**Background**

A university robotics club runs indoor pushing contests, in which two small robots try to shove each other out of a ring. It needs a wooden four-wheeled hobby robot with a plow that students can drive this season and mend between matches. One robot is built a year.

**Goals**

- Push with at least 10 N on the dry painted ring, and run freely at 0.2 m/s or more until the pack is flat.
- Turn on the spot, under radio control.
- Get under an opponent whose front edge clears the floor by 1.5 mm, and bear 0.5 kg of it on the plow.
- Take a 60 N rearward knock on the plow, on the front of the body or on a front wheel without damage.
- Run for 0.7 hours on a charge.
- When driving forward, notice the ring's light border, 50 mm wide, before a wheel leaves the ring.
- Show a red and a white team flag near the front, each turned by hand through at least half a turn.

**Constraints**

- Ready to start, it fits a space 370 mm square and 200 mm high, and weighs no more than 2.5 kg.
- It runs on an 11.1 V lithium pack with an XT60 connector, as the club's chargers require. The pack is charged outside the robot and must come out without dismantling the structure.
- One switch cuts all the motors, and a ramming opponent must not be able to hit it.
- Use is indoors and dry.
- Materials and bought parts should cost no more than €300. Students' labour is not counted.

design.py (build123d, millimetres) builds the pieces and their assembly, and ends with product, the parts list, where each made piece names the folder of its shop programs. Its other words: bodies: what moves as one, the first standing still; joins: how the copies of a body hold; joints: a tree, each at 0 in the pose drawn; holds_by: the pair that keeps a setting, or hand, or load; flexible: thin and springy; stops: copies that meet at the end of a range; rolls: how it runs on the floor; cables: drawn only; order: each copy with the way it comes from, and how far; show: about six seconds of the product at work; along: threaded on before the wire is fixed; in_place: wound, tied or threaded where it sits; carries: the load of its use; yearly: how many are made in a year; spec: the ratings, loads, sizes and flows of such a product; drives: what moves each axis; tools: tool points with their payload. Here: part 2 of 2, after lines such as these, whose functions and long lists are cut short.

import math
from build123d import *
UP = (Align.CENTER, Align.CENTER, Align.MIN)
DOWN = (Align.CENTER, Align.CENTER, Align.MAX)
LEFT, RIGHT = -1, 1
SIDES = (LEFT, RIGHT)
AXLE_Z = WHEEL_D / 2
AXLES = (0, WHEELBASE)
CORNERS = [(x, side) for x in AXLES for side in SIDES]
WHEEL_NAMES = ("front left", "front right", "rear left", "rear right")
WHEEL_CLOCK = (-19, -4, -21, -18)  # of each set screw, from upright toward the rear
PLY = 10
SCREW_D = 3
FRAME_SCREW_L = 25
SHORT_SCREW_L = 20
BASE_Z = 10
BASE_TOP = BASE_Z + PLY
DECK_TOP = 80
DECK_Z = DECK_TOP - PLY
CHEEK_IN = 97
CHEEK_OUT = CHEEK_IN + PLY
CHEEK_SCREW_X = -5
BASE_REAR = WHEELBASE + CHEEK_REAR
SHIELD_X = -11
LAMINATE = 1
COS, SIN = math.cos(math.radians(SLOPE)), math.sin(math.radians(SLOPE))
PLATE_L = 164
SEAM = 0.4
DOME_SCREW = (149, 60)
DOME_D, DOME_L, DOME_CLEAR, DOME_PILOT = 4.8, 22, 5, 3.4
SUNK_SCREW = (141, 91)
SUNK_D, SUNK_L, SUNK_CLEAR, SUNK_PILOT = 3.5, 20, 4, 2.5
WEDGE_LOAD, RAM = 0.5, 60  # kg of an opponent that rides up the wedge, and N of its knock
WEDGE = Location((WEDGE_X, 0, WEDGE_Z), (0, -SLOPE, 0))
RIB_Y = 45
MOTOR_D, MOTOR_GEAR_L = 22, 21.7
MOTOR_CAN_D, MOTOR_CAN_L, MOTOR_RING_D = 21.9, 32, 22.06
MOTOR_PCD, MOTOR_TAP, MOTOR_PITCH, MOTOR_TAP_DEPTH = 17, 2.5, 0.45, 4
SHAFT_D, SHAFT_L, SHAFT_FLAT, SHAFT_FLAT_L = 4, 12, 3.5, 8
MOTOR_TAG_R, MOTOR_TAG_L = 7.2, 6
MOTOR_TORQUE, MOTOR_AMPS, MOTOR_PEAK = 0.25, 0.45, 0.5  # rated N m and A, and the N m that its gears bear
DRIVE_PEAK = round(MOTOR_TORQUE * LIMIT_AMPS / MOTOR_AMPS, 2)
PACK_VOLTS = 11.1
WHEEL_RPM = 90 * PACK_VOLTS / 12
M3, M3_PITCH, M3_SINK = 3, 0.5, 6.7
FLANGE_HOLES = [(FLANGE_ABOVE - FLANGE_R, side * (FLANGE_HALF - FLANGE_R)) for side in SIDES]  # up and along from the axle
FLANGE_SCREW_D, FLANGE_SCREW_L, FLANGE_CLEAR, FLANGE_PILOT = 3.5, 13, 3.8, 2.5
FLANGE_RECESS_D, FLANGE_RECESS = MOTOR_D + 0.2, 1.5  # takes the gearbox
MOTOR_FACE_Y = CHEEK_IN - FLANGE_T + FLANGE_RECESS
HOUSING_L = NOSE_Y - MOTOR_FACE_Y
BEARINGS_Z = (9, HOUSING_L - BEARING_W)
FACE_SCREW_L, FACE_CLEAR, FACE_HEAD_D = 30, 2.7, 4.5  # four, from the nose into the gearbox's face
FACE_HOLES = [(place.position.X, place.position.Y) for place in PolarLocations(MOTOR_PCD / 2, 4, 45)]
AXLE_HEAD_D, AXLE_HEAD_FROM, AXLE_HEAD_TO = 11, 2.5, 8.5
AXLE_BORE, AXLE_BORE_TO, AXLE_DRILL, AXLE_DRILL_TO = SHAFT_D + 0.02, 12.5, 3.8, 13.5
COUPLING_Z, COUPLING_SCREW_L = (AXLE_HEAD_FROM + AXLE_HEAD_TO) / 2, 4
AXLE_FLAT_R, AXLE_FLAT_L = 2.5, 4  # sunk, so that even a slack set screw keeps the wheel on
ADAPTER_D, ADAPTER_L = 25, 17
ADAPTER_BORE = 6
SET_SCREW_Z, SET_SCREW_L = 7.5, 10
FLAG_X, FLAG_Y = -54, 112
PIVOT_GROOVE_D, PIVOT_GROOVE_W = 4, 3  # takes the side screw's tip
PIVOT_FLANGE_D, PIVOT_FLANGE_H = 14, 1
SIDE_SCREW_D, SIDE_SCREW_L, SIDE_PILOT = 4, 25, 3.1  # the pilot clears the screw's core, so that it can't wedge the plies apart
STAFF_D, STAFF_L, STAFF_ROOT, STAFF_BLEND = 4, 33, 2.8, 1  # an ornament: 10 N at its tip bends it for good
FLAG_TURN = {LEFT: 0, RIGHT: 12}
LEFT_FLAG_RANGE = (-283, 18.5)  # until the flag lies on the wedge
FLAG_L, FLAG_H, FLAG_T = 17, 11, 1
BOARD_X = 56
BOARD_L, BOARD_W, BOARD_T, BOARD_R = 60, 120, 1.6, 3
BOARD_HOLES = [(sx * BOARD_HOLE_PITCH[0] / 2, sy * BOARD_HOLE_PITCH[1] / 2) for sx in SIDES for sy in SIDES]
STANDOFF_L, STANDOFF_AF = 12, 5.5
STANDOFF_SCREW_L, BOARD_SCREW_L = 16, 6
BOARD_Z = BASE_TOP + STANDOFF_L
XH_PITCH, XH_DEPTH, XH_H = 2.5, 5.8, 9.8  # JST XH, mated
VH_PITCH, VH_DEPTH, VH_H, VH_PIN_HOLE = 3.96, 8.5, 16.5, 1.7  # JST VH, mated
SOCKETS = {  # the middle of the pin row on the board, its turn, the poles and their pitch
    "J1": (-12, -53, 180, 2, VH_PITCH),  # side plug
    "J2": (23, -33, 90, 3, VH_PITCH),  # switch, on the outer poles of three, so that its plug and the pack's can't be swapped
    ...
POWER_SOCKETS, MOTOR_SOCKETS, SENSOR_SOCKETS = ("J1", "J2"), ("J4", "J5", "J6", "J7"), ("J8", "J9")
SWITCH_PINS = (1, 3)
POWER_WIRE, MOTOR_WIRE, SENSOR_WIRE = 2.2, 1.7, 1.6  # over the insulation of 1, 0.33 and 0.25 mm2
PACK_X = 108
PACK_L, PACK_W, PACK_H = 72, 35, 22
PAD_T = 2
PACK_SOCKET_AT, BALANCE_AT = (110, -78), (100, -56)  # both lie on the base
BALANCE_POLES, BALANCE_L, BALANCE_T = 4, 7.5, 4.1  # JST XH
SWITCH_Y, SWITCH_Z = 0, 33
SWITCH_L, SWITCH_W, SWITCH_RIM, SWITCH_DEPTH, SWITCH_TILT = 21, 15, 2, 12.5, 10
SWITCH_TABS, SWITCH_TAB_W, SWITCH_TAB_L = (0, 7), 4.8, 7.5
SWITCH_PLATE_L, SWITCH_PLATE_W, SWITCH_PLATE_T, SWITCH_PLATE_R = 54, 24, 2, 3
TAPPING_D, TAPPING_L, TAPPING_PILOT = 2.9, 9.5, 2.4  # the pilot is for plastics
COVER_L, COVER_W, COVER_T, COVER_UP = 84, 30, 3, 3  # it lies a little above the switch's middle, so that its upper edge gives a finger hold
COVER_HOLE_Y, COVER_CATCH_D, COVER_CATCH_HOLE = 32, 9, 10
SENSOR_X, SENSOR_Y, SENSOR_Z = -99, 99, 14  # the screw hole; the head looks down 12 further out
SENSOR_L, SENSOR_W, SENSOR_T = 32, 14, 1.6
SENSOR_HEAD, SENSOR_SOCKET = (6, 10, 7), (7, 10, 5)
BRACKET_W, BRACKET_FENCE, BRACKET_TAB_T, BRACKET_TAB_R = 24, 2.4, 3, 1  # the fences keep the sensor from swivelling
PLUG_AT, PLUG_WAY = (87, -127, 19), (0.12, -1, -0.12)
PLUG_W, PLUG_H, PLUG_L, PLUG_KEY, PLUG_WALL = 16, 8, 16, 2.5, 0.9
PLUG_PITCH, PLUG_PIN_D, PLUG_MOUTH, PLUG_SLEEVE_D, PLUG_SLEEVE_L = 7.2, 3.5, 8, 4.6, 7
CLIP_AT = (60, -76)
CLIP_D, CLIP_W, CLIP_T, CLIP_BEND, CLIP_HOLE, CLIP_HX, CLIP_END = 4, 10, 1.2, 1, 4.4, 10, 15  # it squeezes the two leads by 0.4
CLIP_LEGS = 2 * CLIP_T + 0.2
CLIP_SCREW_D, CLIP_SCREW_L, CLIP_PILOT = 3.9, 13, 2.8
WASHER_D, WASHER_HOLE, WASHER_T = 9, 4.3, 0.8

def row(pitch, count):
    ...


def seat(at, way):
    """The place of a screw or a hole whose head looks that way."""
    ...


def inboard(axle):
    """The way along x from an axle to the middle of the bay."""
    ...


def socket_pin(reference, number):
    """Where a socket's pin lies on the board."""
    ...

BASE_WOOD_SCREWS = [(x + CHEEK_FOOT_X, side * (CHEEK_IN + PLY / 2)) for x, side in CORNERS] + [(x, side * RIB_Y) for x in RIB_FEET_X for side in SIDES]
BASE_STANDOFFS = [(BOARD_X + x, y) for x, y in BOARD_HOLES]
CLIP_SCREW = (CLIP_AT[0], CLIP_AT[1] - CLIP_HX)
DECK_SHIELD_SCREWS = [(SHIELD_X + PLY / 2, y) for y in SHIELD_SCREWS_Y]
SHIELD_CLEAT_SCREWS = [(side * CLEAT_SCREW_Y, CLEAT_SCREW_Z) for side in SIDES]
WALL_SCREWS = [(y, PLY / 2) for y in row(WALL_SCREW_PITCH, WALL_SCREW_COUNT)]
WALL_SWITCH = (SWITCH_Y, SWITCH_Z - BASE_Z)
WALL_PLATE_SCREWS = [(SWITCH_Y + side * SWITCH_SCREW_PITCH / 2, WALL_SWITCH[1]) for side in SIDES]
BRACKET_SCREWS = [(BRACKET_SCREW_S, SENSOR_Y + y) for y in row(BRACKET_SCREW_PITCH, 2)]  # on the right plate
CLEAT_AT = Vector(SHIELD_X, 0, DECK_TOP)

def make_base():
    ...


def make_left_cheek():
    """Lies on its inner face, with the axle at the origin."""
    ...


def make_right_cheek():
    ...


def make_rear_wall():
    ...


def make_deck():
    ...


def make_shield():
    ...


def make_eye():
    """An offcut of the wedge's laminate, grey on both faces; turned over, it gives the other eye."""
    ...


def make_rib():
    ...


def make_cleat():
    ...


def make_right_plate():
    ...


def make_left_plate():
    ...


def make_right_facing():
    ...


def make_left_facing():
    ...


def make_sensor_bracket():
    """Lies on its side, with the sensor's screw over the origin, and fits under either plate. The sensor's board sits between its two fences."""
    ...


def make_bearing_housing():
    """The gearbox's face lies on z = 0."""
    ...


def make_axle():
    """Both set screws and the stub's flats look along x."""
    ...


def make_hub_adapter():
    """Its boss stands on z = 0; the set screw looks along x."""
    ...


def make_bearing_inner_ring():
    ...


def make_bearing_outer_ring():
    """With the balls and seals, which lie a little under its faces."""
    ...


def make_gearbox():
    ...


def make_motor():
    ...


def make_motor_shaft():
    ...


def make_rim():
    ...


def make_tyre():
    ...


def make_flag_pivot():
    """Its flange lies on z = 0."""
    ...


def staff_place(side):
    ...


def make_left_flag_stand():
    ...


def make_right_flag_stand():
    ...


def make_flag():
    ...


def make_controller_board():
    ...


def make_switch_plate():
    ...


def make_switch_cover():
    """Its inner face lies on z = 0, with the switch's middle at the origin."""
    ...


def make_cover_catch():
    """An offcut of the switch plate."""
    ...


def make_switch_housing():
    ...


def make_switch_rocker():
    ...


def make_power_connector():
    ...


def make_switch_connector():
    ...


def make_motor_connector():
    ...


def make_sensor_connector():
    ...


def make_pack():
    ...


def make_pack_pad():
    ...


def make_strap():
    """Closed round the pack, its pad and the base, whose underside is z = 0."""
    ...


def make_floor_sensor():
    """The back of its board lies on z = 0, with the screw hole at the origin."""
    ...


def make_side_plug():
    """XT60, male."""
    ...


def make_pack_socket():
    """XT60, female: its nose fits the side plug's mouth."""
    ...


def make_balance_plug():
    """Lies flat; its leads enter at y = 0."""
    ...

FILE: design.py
def make_cable_clip():
    r, b = (CLIP_D + CLIP_T) / 2, CLIP_BEND + CLIP_T / 2  # to the middle of the band: the loop, the upper leg's bend
    loop_z, leg_z = r + CLIP_T / 2, CLIP_LEGS - CLIP_T / 2
    fall = math.asin((loop_z - leg_z - b) / (r + b))
    bend_x, angle = (r + b) * math.cos(fall), math.degrees(fall)
    with BuildPart() as clip:
        with BuildLine(Plane.XZ) as path:
            Line((CLIP_END, CLIP_T / 2), (0, CLIP_T / 2))
            CenterArc((0, loop_z), r, -90, -270 - angle)
            CenterArc((bend_x, leg_z + b), b, 180 - angle, 90 + angle)
            Line((bend_x, leg_z), (CLIP_END, leg_z))
        with BuildSketch(Plane(origin=(CLIP_END, 0, CLIP_T / 2), x_dir=(0, 1, 0), z_dir=(-1, 0, 0))):
            Rectangle(CLIP_W, CLIP_T)
        sweep(path=path.line)
        with Locations((CLIP_HX, 0)):
            Hole(CLIP_HOLE / 2)
        fillet(clip.edges().filter_by(Axis.Z).group_by(Axis.X)[-1], 0.4 * CLIP_W)
    return clip.part


# Standard fasteners

def screw(outline, head_d, top):
    """A screw turned from its outline, with a cross recess in the top of its head."""
    with BuildPart() as body:
        with BuildSketch(Plane.XZ):
            Polygon(*outline, (0, top), align=None)
        revolve(axis=Axis.Z)
        with BuildSketch(Plane.XZ.offset(-0.06 * head_d), Plane.YZ.offset(-0.06 * head_d)):
            Polygon((-0.27 * head_d, top), (0, top - 0.27 * head_d), (0.27 * head_d, top), align=None)
        extrude(amount=0.12 * head_d, mode=Mode.SUBTRACT)
    return body.part


def wood_screw(d, length):
    return screw([(0, -length), (0.04 * d, -length), (d / 2, 1.2 * d - length), (d / 2, -d / 2), (d, 0)], 2 * d, 0)


def pan_head(head_d, high):
    return [(head_d / 2, 0), (head_d / 2, 0.55 * high), (0.44 * head_d, 0.82 * high), (0.32 * head_d, high)]


def tapping_screw(d, length):
    return screw([(0, -length), (0.1 * d, -length), (d / 2, 0.8 * d - length), (d / 2, 0), *pan_head(1.9 * d, 0.83 * d)], 1.9 * d, 0.83 * d)


def make_frame_screw():
    return wood_screw(SCREW_D, FRAME_SCREW_L)


def make_short_screw():
    return wood_screw(SCREW_D, SHORT_SCREW_L)


def make_sunk_screw():
    return wood_screw(SUNK_D, SUNK_L)


def make_side_screw():
    return wood_screw(SIDE_SCREW_D, SIDE_SCREW_L)


def make_dome_screw():
    return tapping_screw(DOME_D, DOME_L)


def make_small_screw():
    return tapping_screw(TAPPING_D, TAPPING_L)


def make_flange_screw():
    return tapping_screw(FLANGE_SCREW_D, FLANGE_SCREW_L)


def make_clip_screw():
    return tapping_screw(CLIP_SCREW_D, CLIP_SCREW_L)


def make_board_screw():
    return screw([(0, -BOARD_SCREW_L), (M3 / 2, -BOARD_SCREW_L), (M3 / 2, 0), *pan_head(5.6, 2.4)], 5.6, 2.4)


def make_standoff_screw():
    with BuildPart() as bolt:
        Cylinder(M3 / 2, STANDOFF_SCREW_L, align=DOWN)
        Cone(M3 / 2, M3_SINK / 2, (M3_SINK - M3) / 2, align=DOWN)
        with BuildSketch():
            RegularPolygon(1, 6, major_radius=False)
        extrude(amount=-1.3, mode=Mode.SUBTRACT)
    return bolt.part


def make_face_screw():
    with BuildPart() as bolt:
        Cylinder(MOTOR_TAP / 2, FACE_SCREW_L, align=DOWN)
        Cylinder(FACE_HEAD_D / 2, MOTOR_TAP, align=UP)
        with BuildSketch(Plane.XY.offset(MOTOR_TAP)):
            RegularPolygon(1, 6, major_radius=False)
        extrude(amount=-1.4, mode=Mode.SUBTRACT)
    return bolt.part


def grub_screw(length):
    with BuildPart() as bolt:
        Cylinder(M3 / 2, length, align=DOWN)
        chamfer(bolt.edges().group_by(Axis.Z)[0], 0.35)
        with BuildSketch():
            RegularPolygon(0.75, 6, major_radius=False)
        extrude(amount=-1.6, mode=Mode.SUBTRACT)
    return bolt.part


def make_set_screw():
    return grub_screw(SET_SCREW_L)


def make_coupling_screw():
    return grub_screw(COUPLING_SCREW_L)


def make_clip_washer():
    with BuildPart() as washer:
        Cylinder(WASHER_D / 2, WASHER_T, align=UP)
        Hole(WASHER_HOLE / 2)
    return washer.part


def make_standoff():
    with BuildPart() as standoff:
        with BuildSketch():
            RegularPolygon(STANDOFF_AF / 2, 6, major_radius=False, rotation=30)
            Circle(M3 / 2, mode=Mode.SUBTRACT)
        extrude(amount=STANDOFF_L)
    return standoff.part


# Places

def on_axle(corner, y, clock=0):
    """On an axle, y from the middle, with z outward and x upward, turned by clock."""
    (x, side), turn = corner, math.radians(clock)
    return Location(Plane(origin=(x, side * y, AXLE_Z), x_dir=(math.sin(turn), 0, math.cos(turn)), z_dir=(0, side, 0)))


def upright(x, y, z):
    """For a board that stands lengthwise, with its middle plane at y."""
    return Location((x, y + PLY / 2, z), (90, 0, 0))


def across(x, z):
    """For a board that stands across the robot, with its front face at x."""
    return Location(Plane(origin=(x, 0, z), x_dir=(0, 1, 0), z_dir=(1, 0, 0)))


def sensor_place(side):
    return Location((SENSOR_X, side * SENSOR_Y, SENSOR_Z), (0, 0, -90 * side))


def pivot_place(side):
    return Location((FLAG_X, side * FLAG_Y, DECK_TOP), (0, 0, FLAG_TURN[side]))


def stand_place(side):
    return pivot_place(side) * Pos(0, 0, PIVOT_FLANGE_H)


def flag_place(side):
    return stand_place(side) * staff_place(side) * Location(Plane(origin=(FLAG_T / 2, 0, STAFF_L - FLAG_H - 1), x_dir=(0, -1, 0), z_dir=(-1, 0, 0)))


def socket_place(reference):
    x, y, turn, _, _ = SOCKETS[reference]
    return Location((BOARD_X + x, y, BOARD_Z + BOARD_T), (0, 0, turn))


DRIVES = [on_axle(corner, MOTOR_FACE_Y) for corner in CORNERS]
SHAFTS = [on_axle(corner, MOTOR_FACE_Y, clock) for corner, clock in zip(CORNERS, WHEEL_CLOCK)]
ADAPTERS = [place * Pos(0, 0, HOUSING_L) for place in SHAFTS]
WHEELS = [place * Pos(0, 0, ADAPTER_L) for place in ADAPTERS]
DECK_SCREWS = [seat((x + CHEEK_SCREW_X, side * CHEEK_OUT, DECK_Z + PLY / 2), (0, side, 0)) for x, side in CORNERS]
SHIELD = across(SHIELD_X, DECK_TOP)
WALL = across(BASE_REAR, BASE_Z)
SWITCH_PLATE = WALL * Pos(*WALL_SWITCH, -SWITCH_PLATE_T)
SWITCH = SWITCH_PLATE * Pos(0, 0, SWITCH_PLATE_T)
COVER = SWITCH * Pos(0, 0, PLY)
BOARD = Pos(BOARD_X, 0, BOARD_Z)
PLUG = Location(Plane(origin=PLUG_AT, x_dir=Vector(0, 0, 1).cross(Vector(PLUG_WAY)), z_dir=PLUG_WAY))
PACK_SOCKET = Location(Plane(origin=(*PACK_SOCKET_AT, BASE_TOP + PLUG_H / 2), x_dir=(0, -1, 0), z_dir=(-1, 0, 0)))
BELOW, OVER = (0, 0, -1), Rot(180, 0, 0)

if __name__ == "__main__":
    left_cheek, right_cheek, rib, eye, bracket = make_left_cheek(), make_right_cheek(), make_rib(), make_eye(), make_sensor_bracket()
    housing, axle, adapter = make_bearing_housing(), make_axle(), make_hub_adapter()
    inner_ring, outer_ring = make_bearing_inner_ring(), make_bearing_outer_ring()
    gearbox, motor, shaft, rim, tyre = make_gearbox(), make_motor(), make_motor_shaft(), make_rim(), make_tyre()
    pivot, flag, sensor, standoff = make_flag_pivot(), make_flag(), make_floor_sensor(), make_standoff()
    frame_screw, short_screw, sunk_screw, side_screw = make_frame_screw(), make_short_screw(), make_sunk_screw(), make_side_screw()
    dome_screw, small_screw, board_screw, standoff_screw = make_dome_screw(), make_small_screw(), make_board_screw(), make_standoff_screw()
    face_screw, flange_screw, set_screw, coupling_screw = make_face_screw(), make_flange_screw(), make_set_screw(), make_coupling_screw()
    motor_connector, sensor_connector = make_motor_connector(), make_sensor_connector()
    assembly = Compound(children=[
        Pos(0, 0, BASE_Z) * make_base(),  # Base-1
        *[upright(x, -CHEEK_IN - PLY / 2, AXLE_Z) * left_cheek for x in AXLES],  # Left cheek
        *[upright(x, CHEEK_IN + PLY / 2, AXLE_Z) * right_cheek for x in AXLES],  # Right cheek
        WALL * make_rear_wall(),  # Rear wall-1
        Pos(0, 0, DECK_Z) * make_deck(),  # Deck-1
        SHIELD * make_shield(),  # Shield-1
        SHIELD * Rot(0, 180, 0) * eye,  # Eye-1
        SHIELD * Pos(0, 0, -LAMINATE) * eye,  # Eye-2
        *[upright(0, side * RIB_Y, 0) * rib for side in SIDES],  # Rib
        Pos(CLEAT_AT) * make_cleat(),  # Cleat-1
        WEDGE * make_left_plate(),  # Left plate-1
        WEDGE * make_right_plate(),  # Right plate-1
        WEDGE * Pos(0, 0, PLY) * make_left_facing(),  # Left facing-1
        WEDGE * Pos(0, 0, PLY) * make_right_facing(),  # Right facing-1
        *[Location((SENSOR_X, side * SENSOR_Y + BRACKET_W / 2, SENSOR_Z), (90, 0, 0)) * bracket for side in SIDES],  # Sensor bracket
        *[place * housing for place in DRIVES],  # Bearing housing
        *[place * Pos(0, 0, z) * outer_ring for place in DRIVES for z in BEARINGS_Z],  # Bearing outer ring
        *[place * Pos(0, 0, z) * inner_ring for place in DRIVES for z in BEARINGS_Z],  # Bearing inner ring
        *[place * gearbox for place in DRIVES],  # Gearbox
        *[place * motor for place in DRIVES],  # Motor
        *[place * shaft for place in SHAFTS],  # Motor shaft
        *[place * axle for place in SHAFTS],  # Axle
        *[place * seat((SHAFT_FLAT - SHAFT_D / 2 + COUPLING_SCREW_L, 0, COUPLING_Z), (1, 0, 0)) * coupling_screw for place in SHAFTS],  # Coupling screw
        *[place * adapter for place in ADAPTERS],  # Hub adapter
        *[place * seat((AXLE_FLAT_R + SET_SCREW_L, 0, SET_SCREW_Z), (1, 0, 0)) * set_screw for place in ADAPTERS],  # Set screw
        *[place * rim for place in WHEELS],  # Rim
        *[place * tyre for place in WHEELS],  # Tyre
        *[pivot_place(side) * pivot for side in SIDES],  # Flag pivot
        stand_place(LEFT) * make_left_flag_stand(),  # Left flag stand-1
        stand_place(RIGHT) * make_right_flag_stand(),  # Right flag stand-1
        flag_place(LEFT) * flag,  # Red flag-1
        flag_place(RIGHT) * flag,  # White flag-1
        BOARD * make_controller_board(),  # Controller board-1
        socket_place("J1") * make_power_connector(),  # Power connector-1
        socket_place("J2") * make_switch_connector(),  # Switch connector-1
        *[socket_place(name) * motor_connector for name in MOTOR_SOCKETS],  # Motor connector
        *[socket_place(name) * sensor_connector for name in SENSOR_SOCKETS],  # Sensor connector
        *[Pos(x, y, BASE_TOP) * standoff for x, y in BASE_STANDOFFS],  # Standoff
        Pos(PACK_X, 0, BASE_TOP) * make_pack_pad(),  # Pack pad-1
        Pos(PACK_X, 0, BASE_TOP + PAD_T) * make_pack(),  # Battery pack-1
        PACK_SOCKET * make_pack_socket(),  # Pack socket-1
        Pos(*BALANCE_AT, BASE_TOP) * make_balance_plug(),  # Balance plug-1
        Pos(PACK_X, 0, BASE_Z) * make_strap(),  # Strap-1
        SWITCH_PLATE * make_switch_plate(),  # Switch plate-1
        SWITCH * make_switch_housing(),  # Switch housing-1
        SWITCH * make_switch_rocker(),  # Switch rocker-1
        COVER * Pos(COVER_HOLE_Y, 0, 0) * make_cover_catch(),  # Cover catch-1
        COVER * make_switch_cover(),  # Switch cover-1
        *[sensor_place(side) * sensor for side in SIDES],  # Floor sensor
        PLUG * make_side_plug(),  # Side plug-1
        Location((*CLIP_AT, BASE_TOP), (0, 0, -90)) * make_cable_clip(),  # Cable clip-1
        *[seat((x, y, BASE_Z), BELOW) * frame_screw for x, y in BASE_WOOD_SCREWS],  # Frame screw
        *[WALL * Pos(x, y, PLY) * frame_screw for x, y in WALL_SCREWS],  # Frame screw
        *[seat((x, y, DECK_Z), BELOW) * frame_screw for x, y in DECK_SHIELD_SCREWS],  # Frame screw
        *[place * frame_screw for place in DECK_SCREWS[:2]],  # Frame screw
        *[SHIELD * Pos(x, y, PLY) * short_screw for x, y in SHIELD_CLEAT_SCREWS],  # Short screw
        *[place * short_screw for place in DECK_SCREWS[2:]],  # Short screw
        *[WEDGE * Pos(DOME_SCREW[0], side * DOME_SCREW[1], PLY + LAMINATE) * dome_screw for side in SIDES],  # Dome screw
        *[WEDGE * Pos(SUNK_SCREW[0], side * SUNK_SCREW[1], PLY) * sunk_screw for side in SIDES],  # Sunk screw
        *[seat((FLAG_X, side * (FLAG_Y + PIVOT_GROOVE_D / 2 + SIDE_SCREW_L), DECK_Z + PLY / 2), (0, side, 0)) * side_screw for side in SIDES],  # Side screw
        *[place * Pos(x, y, HOUSING_L) * face_screw for place in DRIVES for x, y in FACE_HOLES],  # Face screw
        *[place * Pos(x, y, -FLANGE_RECESS) * OVER * flange_screw for place in DRIVES for x, y in FLANGE_HOLES],  # Flange screw
        *[seat((x, y, BASE_Z), BELOW) * standoff_screw for x, y in BASE_STANDOFFS],  # Standoff screw
        *[BOARD * Pos(x, y, BOARD_T) * board_screw for x, y in BOARD_HOLES],  # Board screw
        *[WALL * Pos(x, y, -SWITCH_PLATE_T) * OVER * small_screw for x, y in WALL_PLATE_SCREWS],  # Small screw
        *[sensor_place(side) * Pos(0, 0, -SENSOR_T) * OVER * small_screw for side in SIDES],  # Small screw
        *[WEDGE * Pos(x, side * y, -BRACKET_TAB_T) * OVER * small_screw for side in SIDES for x, y in BRACKET_SCREWS],  # Small screw
        COVER * Pos(-COVER_HOLE_Y, 0, COVER_T) * small_screw,  # Small screw-9
        Pos(*CLIP_SCREW, BASE_TOP + CLIP_LEGS) * make_clip_washer(),  # Clip washer-1
        Pos(*CLIP_SCREW, BASE_TOP + CLIP_LEGS + WASHER_T) * make_clip_screw(),  # Clip screw-1
    ])


def copies(name, first, last=None):
    return [f"{name}-{k}" for k in range(first, (last or first) + 1)]


def made(folder, material, finish, **more):
    return {"folder": folder, "material": material, "finish": finish, **more}


def put(names, way, travel):
    return {"put": names, "from": way, "travel": travel}


def lead(d, colour, start, leaving, points, end, arriving):
    path = [Vector(start), *map(Vector, points), Vector(end)]
    ways = [Vector(leaving), *[(b - a).normalized() + (c - b).normalized() for a, b, c in zip(path, path[1:], path[2:])], Vector(arriving)]
    return {"d": d, "finish": f"{colour} rubber", "through": [["frame", list(at), list(way.normalized())] for at, way in zip(path, ways)]}


def wire(d, colour, start, leaving, points, socket, pin):
    """A lead from a terminal, through points, down into its plug on the board."""
    high = VH_H if socket in POWER_SOCKETS else XH_H
    return lead(d, colour, start, leaving, points, (BOARD * Pos(*socket_pin(socket, pin), BOARD_T + high)).position, BELOW)


def motor_wire(k, pin, points):
    """Pin 1 takes the motor's upper tag. The lead leaves inward and turns toward the bay."""
    x, side = CORNERS[k]
    tag = (DRIVES[k] * Pos(MOTOR_TAG_R * (3 - 2 * pin), 0, -MOTOR_GEAR_L - MOTOR_CAN_L - MOTOR_TAG_L)).position
    return wire(MOTOR_WIRE, NAVY, tag, (0, -side, 0), [tag + (6 * inboard(x), -9 * side, 2), *points], MOTOR_SOCKETS[k], pin)


def sensor_wire(side, pin, colour, points):
    """It leaves inward and climbs under its plate. On either module pins 1 to 3 (5 V, ground, signal) count along its own y."""
    start = (sensor_place(side) * Pos(SENSOR_L / 2, (pin - 2) * XH_PITCH, -SENSOR_T - SENSOR_SOCKET[2] / 2)).position
    along = start.X - SENSOR_X
    climb = [(-93 + along, side * (71 + along), 14), (-72, side * (69 + along), 30)]
    return wire(SENSOR_WIRE, colour, start, (0, -side, 0), [*climb, *points], SENSOR_SOCKETS[side == RIGHT], pin)


def solder_cup(place, pin):
    """Pin 1, the plus, lies on an XT60's square side."""
    return (place * Pos((3 - 2 * pin) * PLUG_PITCH / 2, 0, -PLUG_SLEEVE_L / 2)).position


def plug_wire(pin, colour, outside, inside):
    """Through the clip, where the two leads lie side by side."""
    y, z = CLIP_AT[1] + (3 - 2 * pin) * POWER_WIRE / 2, BASE_TOP + CLIP_T + CLIP_D / 2
    return wire(POWER_WIRE, colour, solder_cup(PLUG, pin), -Vector(PLUG_WAY), [*outside, *[(CLIP_AT[0] + along, y, z) for along in (5, -5)], *inside], "J1", pin)


def pack_wire(pin, colour, points):
    return lead(POWER_WIRE, colour, (PACK_X + 12 - 4 * pin, -PACK_L / 2, PACK_LEADS_Z), (0, -1, 0), points, solder_cup(PACK_SOCKET, pin), FRONT)


def balance_wire(along, colour):
    x, y = BALANCE_AT
    return lead(SENSOR_WIRE, colour, (x + along, -PACK_L / 2, PACK_LEADS_Z), (0, -1, 0), [], (x + along, y, BASE_TOP + BALANCE_T / 2), (0, -1, 0))


def shifted(points, by):
    return [Vector(p) + Vector(by) for p in points]


GEARMOTOR = "planetary gear motor 22 mm, 12 V, 90 rpm, 0.25 N m"
BALL_BEARING = "ball bearing MR128-2RS, 8 x 12 x 3.5"
KIT_WHEEL = "robot kit wheel 65 x 25 with rubber tyre, double-flat socket 5.4 x 3.7"
ROCKER_SWITCH = "rectangular rocker switch 21 x 15, cut-out 19.2 x 13, 1-pole, 10 A"
ABOVE, REAR, FRONT, NORMAL, UNDER = (0, 0, 1), (1, 0, 0), (-1, 0, 0), (-SIN, 0, COS), (SIN, 0, -COS)
NUMBERED = list(enumerate(CORNERS, 1))
CHEEKS = [f"{hand} cheek-{k}" for k in (1, 2) for hand in ("Left", "Right")]
CONNECTORS = ["Power connector-1", "Switch connector-1"] + copies("Motor connector", 1, 4) + copies("Sensor connector", 1, 2)
NAVY, DARK = "#141c30", "#26282c"
PACK_LEADS_Z = BASE_TOP + PAD_T + PACK_H / 2
SWITCH_TAB_X = BASE_REAR - SWITCH_DEPTH - SWITCH_TAB_L
OVER_THE_GEARBOX = [(-35, -76, 47), (0, -80, 49)]
ROUND_THE_CHEEK = [(-42, 84, 42), (-31, 98, 51), (-27, 108, 60), (-18, 113, 65)]

product = {
    "name": "Wooden pushing robot",
    "yearly": 1,
    "pieces": {
        "Base": made("base", "plywood", "#b98850 plywood"),
        "Left cheek": made("left_cheek", "plywood", "#b98850 plywood"),
        "Right cheek": made("right_cheek", "plywood", "#b98850 plywood"),
        "Rear wall": made("rear_wall", "plywood", "#b98850 plywood"),
        "Deck": made("deck", "plywood", "#2b2a27 paint", inside="plywood"),  # only its faces are painted, and its edges stay bare
        "Shield": made("shield", "plywood", "#2b2a27 paint", inside="plywood"),  # likewise
        "Eye": made("eye", "phenolic laminate", "#7d8188 plastic"),
        "Rib": made("rib", "plywood", "#b98850 plywood"),
        "Cleat": made("cleat", "pine", "pine"),
        "Left plate": made("left_plate", "plywood", "#b98850 plywood"),
        "Right plate": made("right_plate", "plywood", "#b98850 plywood"),
        "Left facing": made("left_facing", "phenolic laminate", "#8b8e93 plastic"),
        "Right facing": made("right_facing", "phenolic laminate", "#71757e plastic"),
        "Sensor bracket": made("sensor_bracket", "PETG", "black plastic"),
        "Bearing housing": made("bearing_housing", "aluminium 6061-T6", "aluminium"),
        "Axle": made("axle", "steel C45", "steel",
                     threads=[{"male": False, "d": M3, "pitch": M3_PITCH, "from": [AXLE_HEAD_D / 2, 0, COUPLING_Z], "to": [AXLE_BORE / 2, 0, COUPLING_Z]}]),
        "Hub adapter": made("hub_adapter", "aluminium 6061-T6", "black anodised",
                            threads=[{"male": False, "d": M3, "pitch": M3_PITCH, "from": [ADAPTER_D / 2, 0, SET_SCREW_Z], "to": [ADAPTER_BORE / 2, 0, SET_SCREW_Z]}]),
        "Flag pivot": made("flag_pivot", "brass C360", "brass"),
        "Left flag stand": made("left_flag_stand", "PA12", "white plastic"),
        "Right flag stand": made("right_flag_stand", "PA12", "white plastic"),
        "Red flag": made("flag", "ABS", "#e63a25 plastic"),
        "White flag": made("flag", "ABS", "white plastic"),
        "Controller board": made("controller_board", "FR4", "green"),
        "Switch plate": made("switch_plate", "ABS", "black plastic"),
        "Switch cover": made("switch_cover", "ABS", "black plastic"),
        "Cover catch": made("cover_catch", "ABS", "black plastic"),
        "Gearbox": {"bought": GEARMOTOR, "material": "steel and zinc", "finish": "steel", "grams": 32.5,
                    "threads": [{"male": False, "d": MOTOR_TAP, "pitch": MOTOR_PITCH, "from": [x, y, 0], "to": [x, y, -MOTOR_TAP_DEPTH]} for x, y in FACE_HOLES]},
        "Motor": {"bought": GEARMOTOR, "material": "zinc steel", "finish": "grey zinc steel", "grams": 48},
        "Motor shaft": {"bought": GEARMOTOR, "material": "steel C45", "finish": "steel", "grams": 2},
        "Bearing outer ring": {"bought": BALL_BEARING, "material": "bearing steel 100Cr6", "finish": "steel", "grams": 0.7},
        "Bearing inner ring": {"bought": BALL_BEARING, "material": "bearing steel 100Cr6", "finish": "steel", "grams": 0.4},
        "Rim": {"bought": KIT_WHEEL, "material": "ABS", "finish": "#e8b010 plastic", "grams": 13},
        "Tyre": {"bought": KIT_WHEEL, "material": "rubber", "finish": "black rubber", "grams": 20},
        "Battery pack": {"bought": "lithium polymer battery pack 3S 11.1 V 1300 mAh, protection board with its own thermistor", "material": "lithium polymer", "finish": "#1f3f8f plastic", "grams": 110},
        "Pack socket": {"bought": "XT60 socket, female, 30 A", "material": "pa66", "finish": "#f0b030 plastic", "grams": 3.5},  # the pack comes with it, and with the balance plug
        "Balance plug": {"bought": "JST XH plug, 4 poles, 3 A", "material": "pa66", "finish": "white plastic", "grams": 0.3},
        "Pack pad": {"bought": "self-adhesive foam pad 70 x 33 x 2", "material": "foam", "finish": "black foam", "grams": 1},
        "Strap": {"bought": "hook-and-loop battery strap 20 x 200", "material": "fabric", "finish": "black fabric", "grams": 4, "flexible": True},
        "Switch housing": {"bought": ROCKER_SWITCH, "material": "pa66", "finish": "black plastic", "grams": 3},
        "Switch rocker": {"bought": ROCKER_SWITCH, "material": "pa66", "finish": "black plastic", "grams": 1},
        "Floor sensor": {"bought": "reflective infrared floor sensor module TCRT5000, 5 V 20 mA", "material": "FR4", "finish": "#1c3d7a plastic", "grams": 3},
        "Side plug": {"bought": "XT60 plug, male, 30 A", "material": "pa66", "finish": "#f0b030 plastic", "grams": 4},
        "Power connector": {"bought": "JST VH socket with its plug, 2 poles, 10 A", "material": "pa66", "finish": "white plastic", "grams": 1.5},
        "Switch connector": {"bought": "JST VH socket with its plug, 3 poles, 10 A", "material": "pa66", "finish": "white plastic", "grams": 2},
        "Motor connector": {"bought": "JST XH socket with its plug, 2 poles, 3 A", "material": "pa66", "finish": "white plastic", "grams": 0.4},
        "Sensor connector": {"bought": "JST XH socket with its plug, 3 poles, 3 A", "material": "pa66", "finish": "white plastic", "grams": 0.5},
        "Cable clip": {"bought": "nylon P-clip 4 mm, 10 wide, M4, black", "material": "pa6", "finish": "black plastic", "grams": 0.55, "flexible": True},
        "Standoff": {"bought": "hexagon standoff M3 x 12, female-female, 5.5 across flats, aluminium", "material": "aluminium", "finish": "aluminium", "grams": 0.7,
                     "threads": [{"male": False, "d": M3, "pitch": M3_PITCH, "from": [0, 0, z], "to": [0, 0, STANDOFF_L / 2]} for z in (0, STANDOFF_L)]},
        "Frame screw": {"bought": f"WOOD {SCREW_D}x{FRAME_SCREW_L}", "finish": "blackened steel"},
        "Short screw": {"bought": f"WOOD {SCREW_D}x{SHORT_SCREW_L}", "finish": "blackened steel"},
        "Sunk screw": {"bought": f"WOOD {SUNK_D}x{SUNK_L}", "finish": "blackened steel"},
        "Side screw": {"bought": f"WOOD {SIDE_SCREW_D}x{SIDE_SCREW_L}", "finish": "copper"},
        "Dome screw": {"bought": f"TAPPING {DOME_D}x{DOME_L}"},
        "Small screw": {"bought": f"TAPPING {TAPPING_D}x{TAPPING_L}"},
        "Clip screw": {"bought": f"TAPPING {CLIP_SCREW_D}x{CLIP_SCREW_L}"},
        "Clip washer": {"bought": "ISO7089 M4"},
        "Set screw": {"bought": f"ISO4026 M3x{SET_SCREW_L}"},  # with medium threadlocker, as are all the machine screws
        "Coupling screw": {"bought": f"ISO4026 M3x{COUPLING_SCREW_L}"},
        "Face screw": {"bought": f"ISO4762 M{MOTOR_TAP}x{FACE_SCREW_L}"},
        "Flange screw": {"bought": f"TAPPING {FLANGE_SCREW_D}x{FLANGE_SCREW_L}"},
        "Standoff screw": {"bought": f"ISO10642 M3x{STANDOFF_SCREW_L}"},
        "Board screw": {"bought": f"ISO7045 M3x{BOARD_SCREW_L}"},
    },
    "bodies": {
        "frame": ["Base-1"],
        **{f"{name} wheel": [f"{piece}-{k}" for piece in ("Motor shaft", "Axle", "Coupling screw", "Hub adapter", "Set screw", "Rim", "Tyre")] + copies("Bearing inner ring", 2 * k - 1, 2 * k)
           for k, name in enumerate(WHEEL_NAMES, 1)},
        "left flag": ["Flag pivot-1", "Left flag stand-1", "Red flag-1"],
        "right flag": ["Flag pivot-2", "Right flag stand-1", "White flag-1"],
        "rocker": ["Switch rocker-1"],
    },
    "joins": [
        *[[name, "Base-1", "glue"] for name in CHEEKS + copies("Rib", 1, 2) + ["Rear wall-1", "Pack pad-1"]],
        *[[name, "Rear wall-1", "glue"] for name in CHEEKS[2:]],
        *[[name, "Shield-1", "glue"] for name in copies("Eye", 1, 2) + ["Cleat-1", "Deck-1"]],
        ["Cleat-1", "Deck-1", "glue"],
        ["Left facing-1", "Left plate-1", "glue"], ["Right facing-1", "Right plate-1", "glue"],
        *[[ring, f"Bearing housing-{k}", "glue"] for k, _ in NUMBERED for ring in copies("Bearing outer ring", 2 * k - 1, 2 * k)],
        *[[ring, f"Axle-{k}", "press"] for k, _ in NUMBERED for ring in copies("Bearing inner ring", 2 * k - 1, 2 * k)],
        *[[f"Rim-{k}", f"Hub adapter-{k}", "glue"] for k, _ in NUMBERED],  # its closed cap takes no screw; 310 mm2 of epoxy hold 600 N and 2.8 N m
        ["Left flag stand-1", "Flag pivot-1", "glue"], ["Right flag stand-1", "Flag pivot-2", "glue"],
        ["Red flag-1", "Left flag stand-1", "glue"], ["White flag-1", "Right flag stand-1", "glue"],
        ["Switch housing-1", "Switch plate-1", "snap"],
        ["Cover catch-1", "Rear wall-1", "glue"],
        *[[name, "Controller board-1", "solder"] for name in CONNECTORS],  # each is a soldered socket and a plug that pulls out of it
        ["Strap-1", "Battery pack-1", "tie"], ["Strap-1", "Base-1", "tie"],  # it is pulled tight round both and hooks on itself
    ],
    "joints": [
        *[{"name": f"{name} wheel", "type": "hinge", "on": "frame", "moves": f"{name} wheel", "at": [x, side * MOTOR_FACE_Y, AXLE_Z], "axis": [0, -1, 0]}
          for name, (x, side) in zip(WHEEL_NAMES, CORNERS)],
        {"name": "left flag", "type": "hinge", "on": "frame", "moves": "left flag", "at": [FLAG_X, -FLAG_Y, DECK_TOP], "axis": [0, 0, 1],
         "range": LEFT_FLAG_RANGE, "holds_by": ["Side screw-1", "Flag pivot-1"]},
        {"name": "right flag", "type": "hinge", "on": "frame", "moves": "right flag", "at": [FLAG_X, FLAG_Y, DECK_TOP], "axis": [0, 0, 1], "holds_by": ["Side screw-2", "Flag pivot-2"]},
        {"name": "main switch", "type": "hinge", "on": "frame", "moves": "rocker", "at": list((SWITCH * Pos(0, 0, SWITCH_RIM / 2)).position), "axis": [0, 0, 1],
         "range": [0, 2 * SWITCH_TILT], "holds_by": ["Switch rocker-1", "Switch housing-1"]},
    ],
    "stops": [{"joint": "left flag", "at": end, "between": ["Red flag-1", "Left facing-1"]} for end in LEFT_FLAG_RANGE],
    "drives": [{"joint": f"{name} wheel", "by": [f"Gearbox-{k}", f"Motor shaft-{k}"], "rated": MOTOR_TORQUE, "peak": DRIVE_PEAK, "speed": round(6 * WHEEL_RPM)}
               for k, name in enumerate(WHEEL_NAMES, 1)],
    "rolls": {"along": [-1, 0, 0], "wheels": [[f"{name} wheel", f"Tyre-{k}"] for k, name in enumerate(WHEEL_NAMES, 1)]},

    # Rails: 11.1 V from the pack, 3.5 A at the most, behind the 5 A fuse F1; 5 V, 0.5 A from the converter U5; 3.3 V, 15 mA from the Nano A1 to the radio A2 and the bridges' references.
    # The diode D2 behind the converter leaves 4.7 V for the Nano and the floor sensors, and keeps the Nano's USB supply off the converter and the bridges.
    # Supply: pack, its XT60 socket, side plug, J1, fuse, main switch on J2, which cuts all drives. The side plug stands pulled out, with dead pins, as the robot is stored;
    # to run, it is pushed on the pack's socket and the pair lies in the bay. The pack is charged outside, through that socket and its balance plug.
    # Motors: front left U1 on J4, front right U2 on J5, rear left U3 on J6, rear right U4 on J7. Each bridge limits its one motor to 0.81 A (0.45 N m), brakes by shorting it,
    # and reports its current to an input of the Nano (A2 to A5), which backs off a motor that stays at the limit for 2 s.
    # Floor sensors: 5 V, ground and signal on J8 (left, input A0) and J9 (right, input A1). There are no encoders.
    "cables": [
        pack_wire(1, "red", [(119, -47, 35), (131, -60, 32), (130, -76, 26)]),
        pack_wire(2, "black", [(115, -48, 35), (125, -59, 32), (124, -70, 26)]),
        *[balance_wire(along, colour) for along, colour in zip(row(XH_PITCH, BALANCE_POLES), ("black", "blue", "yellow", "red"))],
        *[wire(POWER_WIRE, "red", (SWITCH_TAB_X, SWITCH_Y + tab, SWITCH_Z), FRONT, shifted([(134, -1, 39), (128, -5, 55), (108, -25, 62), (88, -35, 61)], (0, 0.8 * tab, 0)), "J2", pin)
          for pin, tab in zip(SWITCH_PINS, SWITCH_TABS)],
        plug_wire(1, "#7a1420", [(89, -111, 25), (87, -94, 32), (80, -79, 27)], [(43, -74, 28), (40, -73, 40), (42, -72, 56), (45, -60, 60)]),
        plug_wire(2, "black", [(82, -111, 23.5), (81, -94, 24), (77, -81, 23.5)], [(42, -77, 27), (37, -76, 40), (38, -74, 56), (41, -60, 60)]),
        motor_wire(0, 1, [(14, -19, 49), (23, -15, 53)]),
        motor_wire(0, 2, [(14, -23, 36), (17, -23, 48), (25, -20, 52)]),
        motor_wire(1, 1, [(17, 17, 50), (27, 8, 53)]),
        motor_wire(1, 2, [(14, 18, 36), (17, 10, 48), (25, 4, 52)]),
        motor_wire(2, 1, [(130, -23, 51), (108, -20, 54), (88, -17, 53)]),
        motor_wire(2, 2, [(134, -20, 37), (129, -18, 50), (108, -16, 54), (88, -14, 53)]),
        motor_wire(3, 1, [(130, 18, 51), (108, 9, 54), (88, 3, 53)]),
        motor_wire(3, 2, [(134, 24, 37), (128, 22, 50), (108, 13, 54), (88, 6, 53)]),
        *[sensor_wire(LEFT, 2 - k, colour, shifted(OVER_THE_GEARBOX, (0, -2.5 * k, 0)) + tail) for k, colour, tail in (
            (-1, NAVY, [(18, -82, 47), (27, -94, 38), (44, -99, 30), (60, -101, 31), (62, -88, 44), (52, -68, 63), (41, -30, 60)]),
            (0, DARK, [(17, -85, 47), (23, -99, 36), (40, -105, 25), (68, -106, 27), (76, -94, 39), (62, -64, 62), (40, -38, 58)]),
            (1, DARK, [(15, -88, 47), (19, -100, 42), (29, -107, 32), (47, -106, 33), (60, -105, 44), (71, -88, 54), (66, -58, 63), (40, -43, 55)]),
        )],
        *[sensor_wire(RIGHT, 2 + k, DARK, shifted(ROUND_THE_CHEEK, (-k, k, 2 * k)) + tail) for k, tail in (
            (-1, [(-7, 110, 61), (0, 111, 54), (9, 111, 47), (22, 110, 33), (35, 100, 35), (39, 72, 51), (38, 38, 55)]),
            (0, [(-3, 113, 64), (12, 113, 53), (26, 113, 37), (39, 101, 38), (35, 72, 54), (33, 42, 54)]),
            (1, [(4, 112, 67), (18, 111, 63), (25, 109, 52), (27, 96, 48), (29, 72, 56), (30, 44, 54)]),
        )],
    ],
    "order": [
        {"put": ["Base-1"]},
        *[step for k, (x, side) in NUMBERED for step in (
            {"group": f"axle {k}", "steps": [
                {"put": [f"Axle-{k}"]},
                put([f"Bearing outer ring-{2 * k - 1}", f"Bearing inner ring-{2 * k - 1}"], (0, side, 0), 50),  # pressed to the shoulder by a sleeve on its inner ring
                put([f"Coupling screw-{k}"], list(Plane(SHAFTS[k - 1]).x_dir), 10),
            ]},
            {"group": f"drive {k}", "steps": [
                {"put": [f"Bearing housing-{k}"]},
                put([f"@axle {k}"], (0, -side, 0), 55),  # its bearing slides into the seat
                put([f"Bearing outer ring-{2 * k}", f"Bearing inner ring-{2 * k}"], (0, side, 0), 30),  # pressed by its inner ring, with the axle's head on an anvil, until 0.05 of end play is left
                put([f"Gearbox-{k}", f"Motor-{k}", f"Motor shaft-{k}"], (0, -side, 0), 15),
                put(copies("Face screw", 4 * k - 3, 4 * k), (0, side, 0), 35),  # then the coupling screw is tightened through the housing's hole
                put([CHEEKS[k - 1]], (0, side, 0), 55),
                put(copies("Flange screw", 2 * k - 1, 2 * k), (0, -side, 0), 15),
            ]},
            put([f"@drive {k}"], ABOVE, 30),
        )],
        put(copies("Rib", 1, 2), ABOVE, 40),
        put(copies("Frame screw", 1, 8), BELOW, 30),
        {"group": "rear wall", "steps": [{"put": ["Rear wall-1"]}, put(["Switch plate-1"], FRONT, 10), put(copies("Small screw", 1, 2), FRONT, 15),
                                         put(["Switch housing-1", "Switch rocker-1"], REAR, 35)]},
        put(["@rear wall"], REAR, 30),
        put(copies("Frame screw", 9, 12), REAR, 30),
        put(["Cover catch-1"], REAR, 10),
        put(["Switch cover-1"], REAR, 10),
        put(["Small screw-9"], REAR, 15),  # just snug, so that the cover still turns
        put(copies("Standoff", 1, 4), ABOVE, 20),
        put(copies("Standoff screw", 1, 4), BELOW, 20),
        {"group": "controller", "steps": [{"put": ["Controller board-1"]}, put(CONNECTORS, ABOVE, 10)]},
        put(["@controller"], ABOVE, 50),
        put(copies("Board screw", 1, 4), ABOVE, 15),
        put(["Side plug-1"], (0, LEFT, 0), 20),  # it hangs on its leads
        put(["Cable clip-1"], ABOVE, 20),
        put(["Clip washer-1"], ABOVE, 10),
        put(["Clip screw-1"], ABOVE, 15),
        put(["Pack pad-1"], ABOVE, 40),
        {"group": "deck", "steps": [{"put": ["Deck-1"]}, put(["Shield-1"], ABOVE, 20), put(copies("Frame screw", 13, 15), BELOW, 30)]},
        put(["@deck"], ABOVE, 30),
        *[put([name], (0, side, 0), 30) for name, (x, side) in zip(copies("Frame screw", 16, 17) + copies("Short screw", 3, 4), CORNERS)],
        put(["Cleat-1"], NORMAL, 30),
        put(copies("Short screw", 1, 2), REAR, 25),
        put(copies("Eye", 1, 2), FRONT, 10),
        *[step for k, hand in enumerate(("Left", "Right"), 1) for step in (
            {"group": f"{hand} wedge", "steps": [
                {"put": [f"{hand} plate-1"]}, put([f"{hand} facing-1"], NORMAL, 10),
                put([f"Sensor bracket-{k}"], UNDER, 10), put(copies("Small screw", 2 * k + 3, 2 * k + 4), UNDER, 15),
                put([f"Floor sensor-{k}"], BELOW, 15), put([f"Small screw-{k + 2}"], BELOW, 15),
            ]},
            put([f"@{hand} wedge"], NORMAL, 40),
        )],
        put(copies("Dome screw", 1, 2) + copies("Sunk screw", 1, 2), NORMAL, 30),
        *[step for k, side, hand, colour in ((1, LEFT, "Left", "Red"), (2, RIGHT, "Right", "White")) for step in (
            {"group": f"{hand} flag", "steps": [{"put": [f"Flag pivot-{k}"]}, put([f"{hand} flag stand-1"], ABOVE, 10),
                                                put([f"{colour} flag-1"], list(Plane(flag_place(side)).x_dir), 10)]},
            put([f"@{hand} flag"], ABOVE, 20),
            put([f"Side screw-{k}"], (0, side, 0), 25),
        )],
        *[step for k, (x, side) in NUMBERED for step in (
            {"group": f"wheel {k}", "steps": [{"put": [f"Hub adapter-{k}"]}, put([f"Rim-{k}", f"Tyre-{k}"], (0, side, 0), 20)]},  # bonded on a waxed axle, which clocks the flats
            put([f"@wheel {k}"], (0, side, 0), 30),
            put([f"Set screw-{k}"], list(Plane(ADAPTERS[k - 1]).x_dir), 15),
        )],
        {"put": ["Battery pack-1"], "path": [[0, 0, 3], [0, -100, 0], [-10, 0, 0], [0, -80, 0]]},  # through the left side, ahead of the rear tyre
        put(["Pack socket-1", "Balance plug-1"], ABOVE, 20),  # on the pack's leads
        {"put": ["Strap-1"], "in_place": "threaded"},
    ],
    "show": [
        {"move": {"left flag": -180, "right flag": 180}, "seconds": 1},
        {"move": {"main switch": 2 * SWITCH_TILT, "left flag": 0, "right flag": 0}, "seconds": 0.8},
        {"move": {"roll": 300}, "seconds": 1.7},
        {"move": {"roll": 150}, "seconds": 0.9},
        {"move": {"roll": 450}, "seconds": 1.7},
    ],
    "tools": [{"on": "Right facing-1", "at": list((WEDGE * Pos(PLATE_L / 4, SEAM, PLY + LAMINATE)).position), "payload_kg": WEDGE_LOAD}],
    "carries": [{"on": ["Left facing-1", "Right facing-1"], "newtons": round(9.81 * WEDGE_LOAD)}],
    "spec": {
        "grams": 2000,
        "volts": PACK_VOLTS, "run_hours": 0.7,
        "loads": [{"on": "Shield-1", "newtons": RAM, "way": REAR},
                  *[{"on": f"{hand} {piece}-1", "newtons": RAM, "way": REAR} for hand in ("Left", "Right") for piece in ("facing", "plate")],
                  *[{"on": f"Rim-{k}", "newtons": RAM, "way": REAR} for k in (1, 2)],
                  *[{"joint": f"{name} wheel", "newton_metres": MOTOR_PEAK} for name in WHEEL_NAMES]],
    },
}
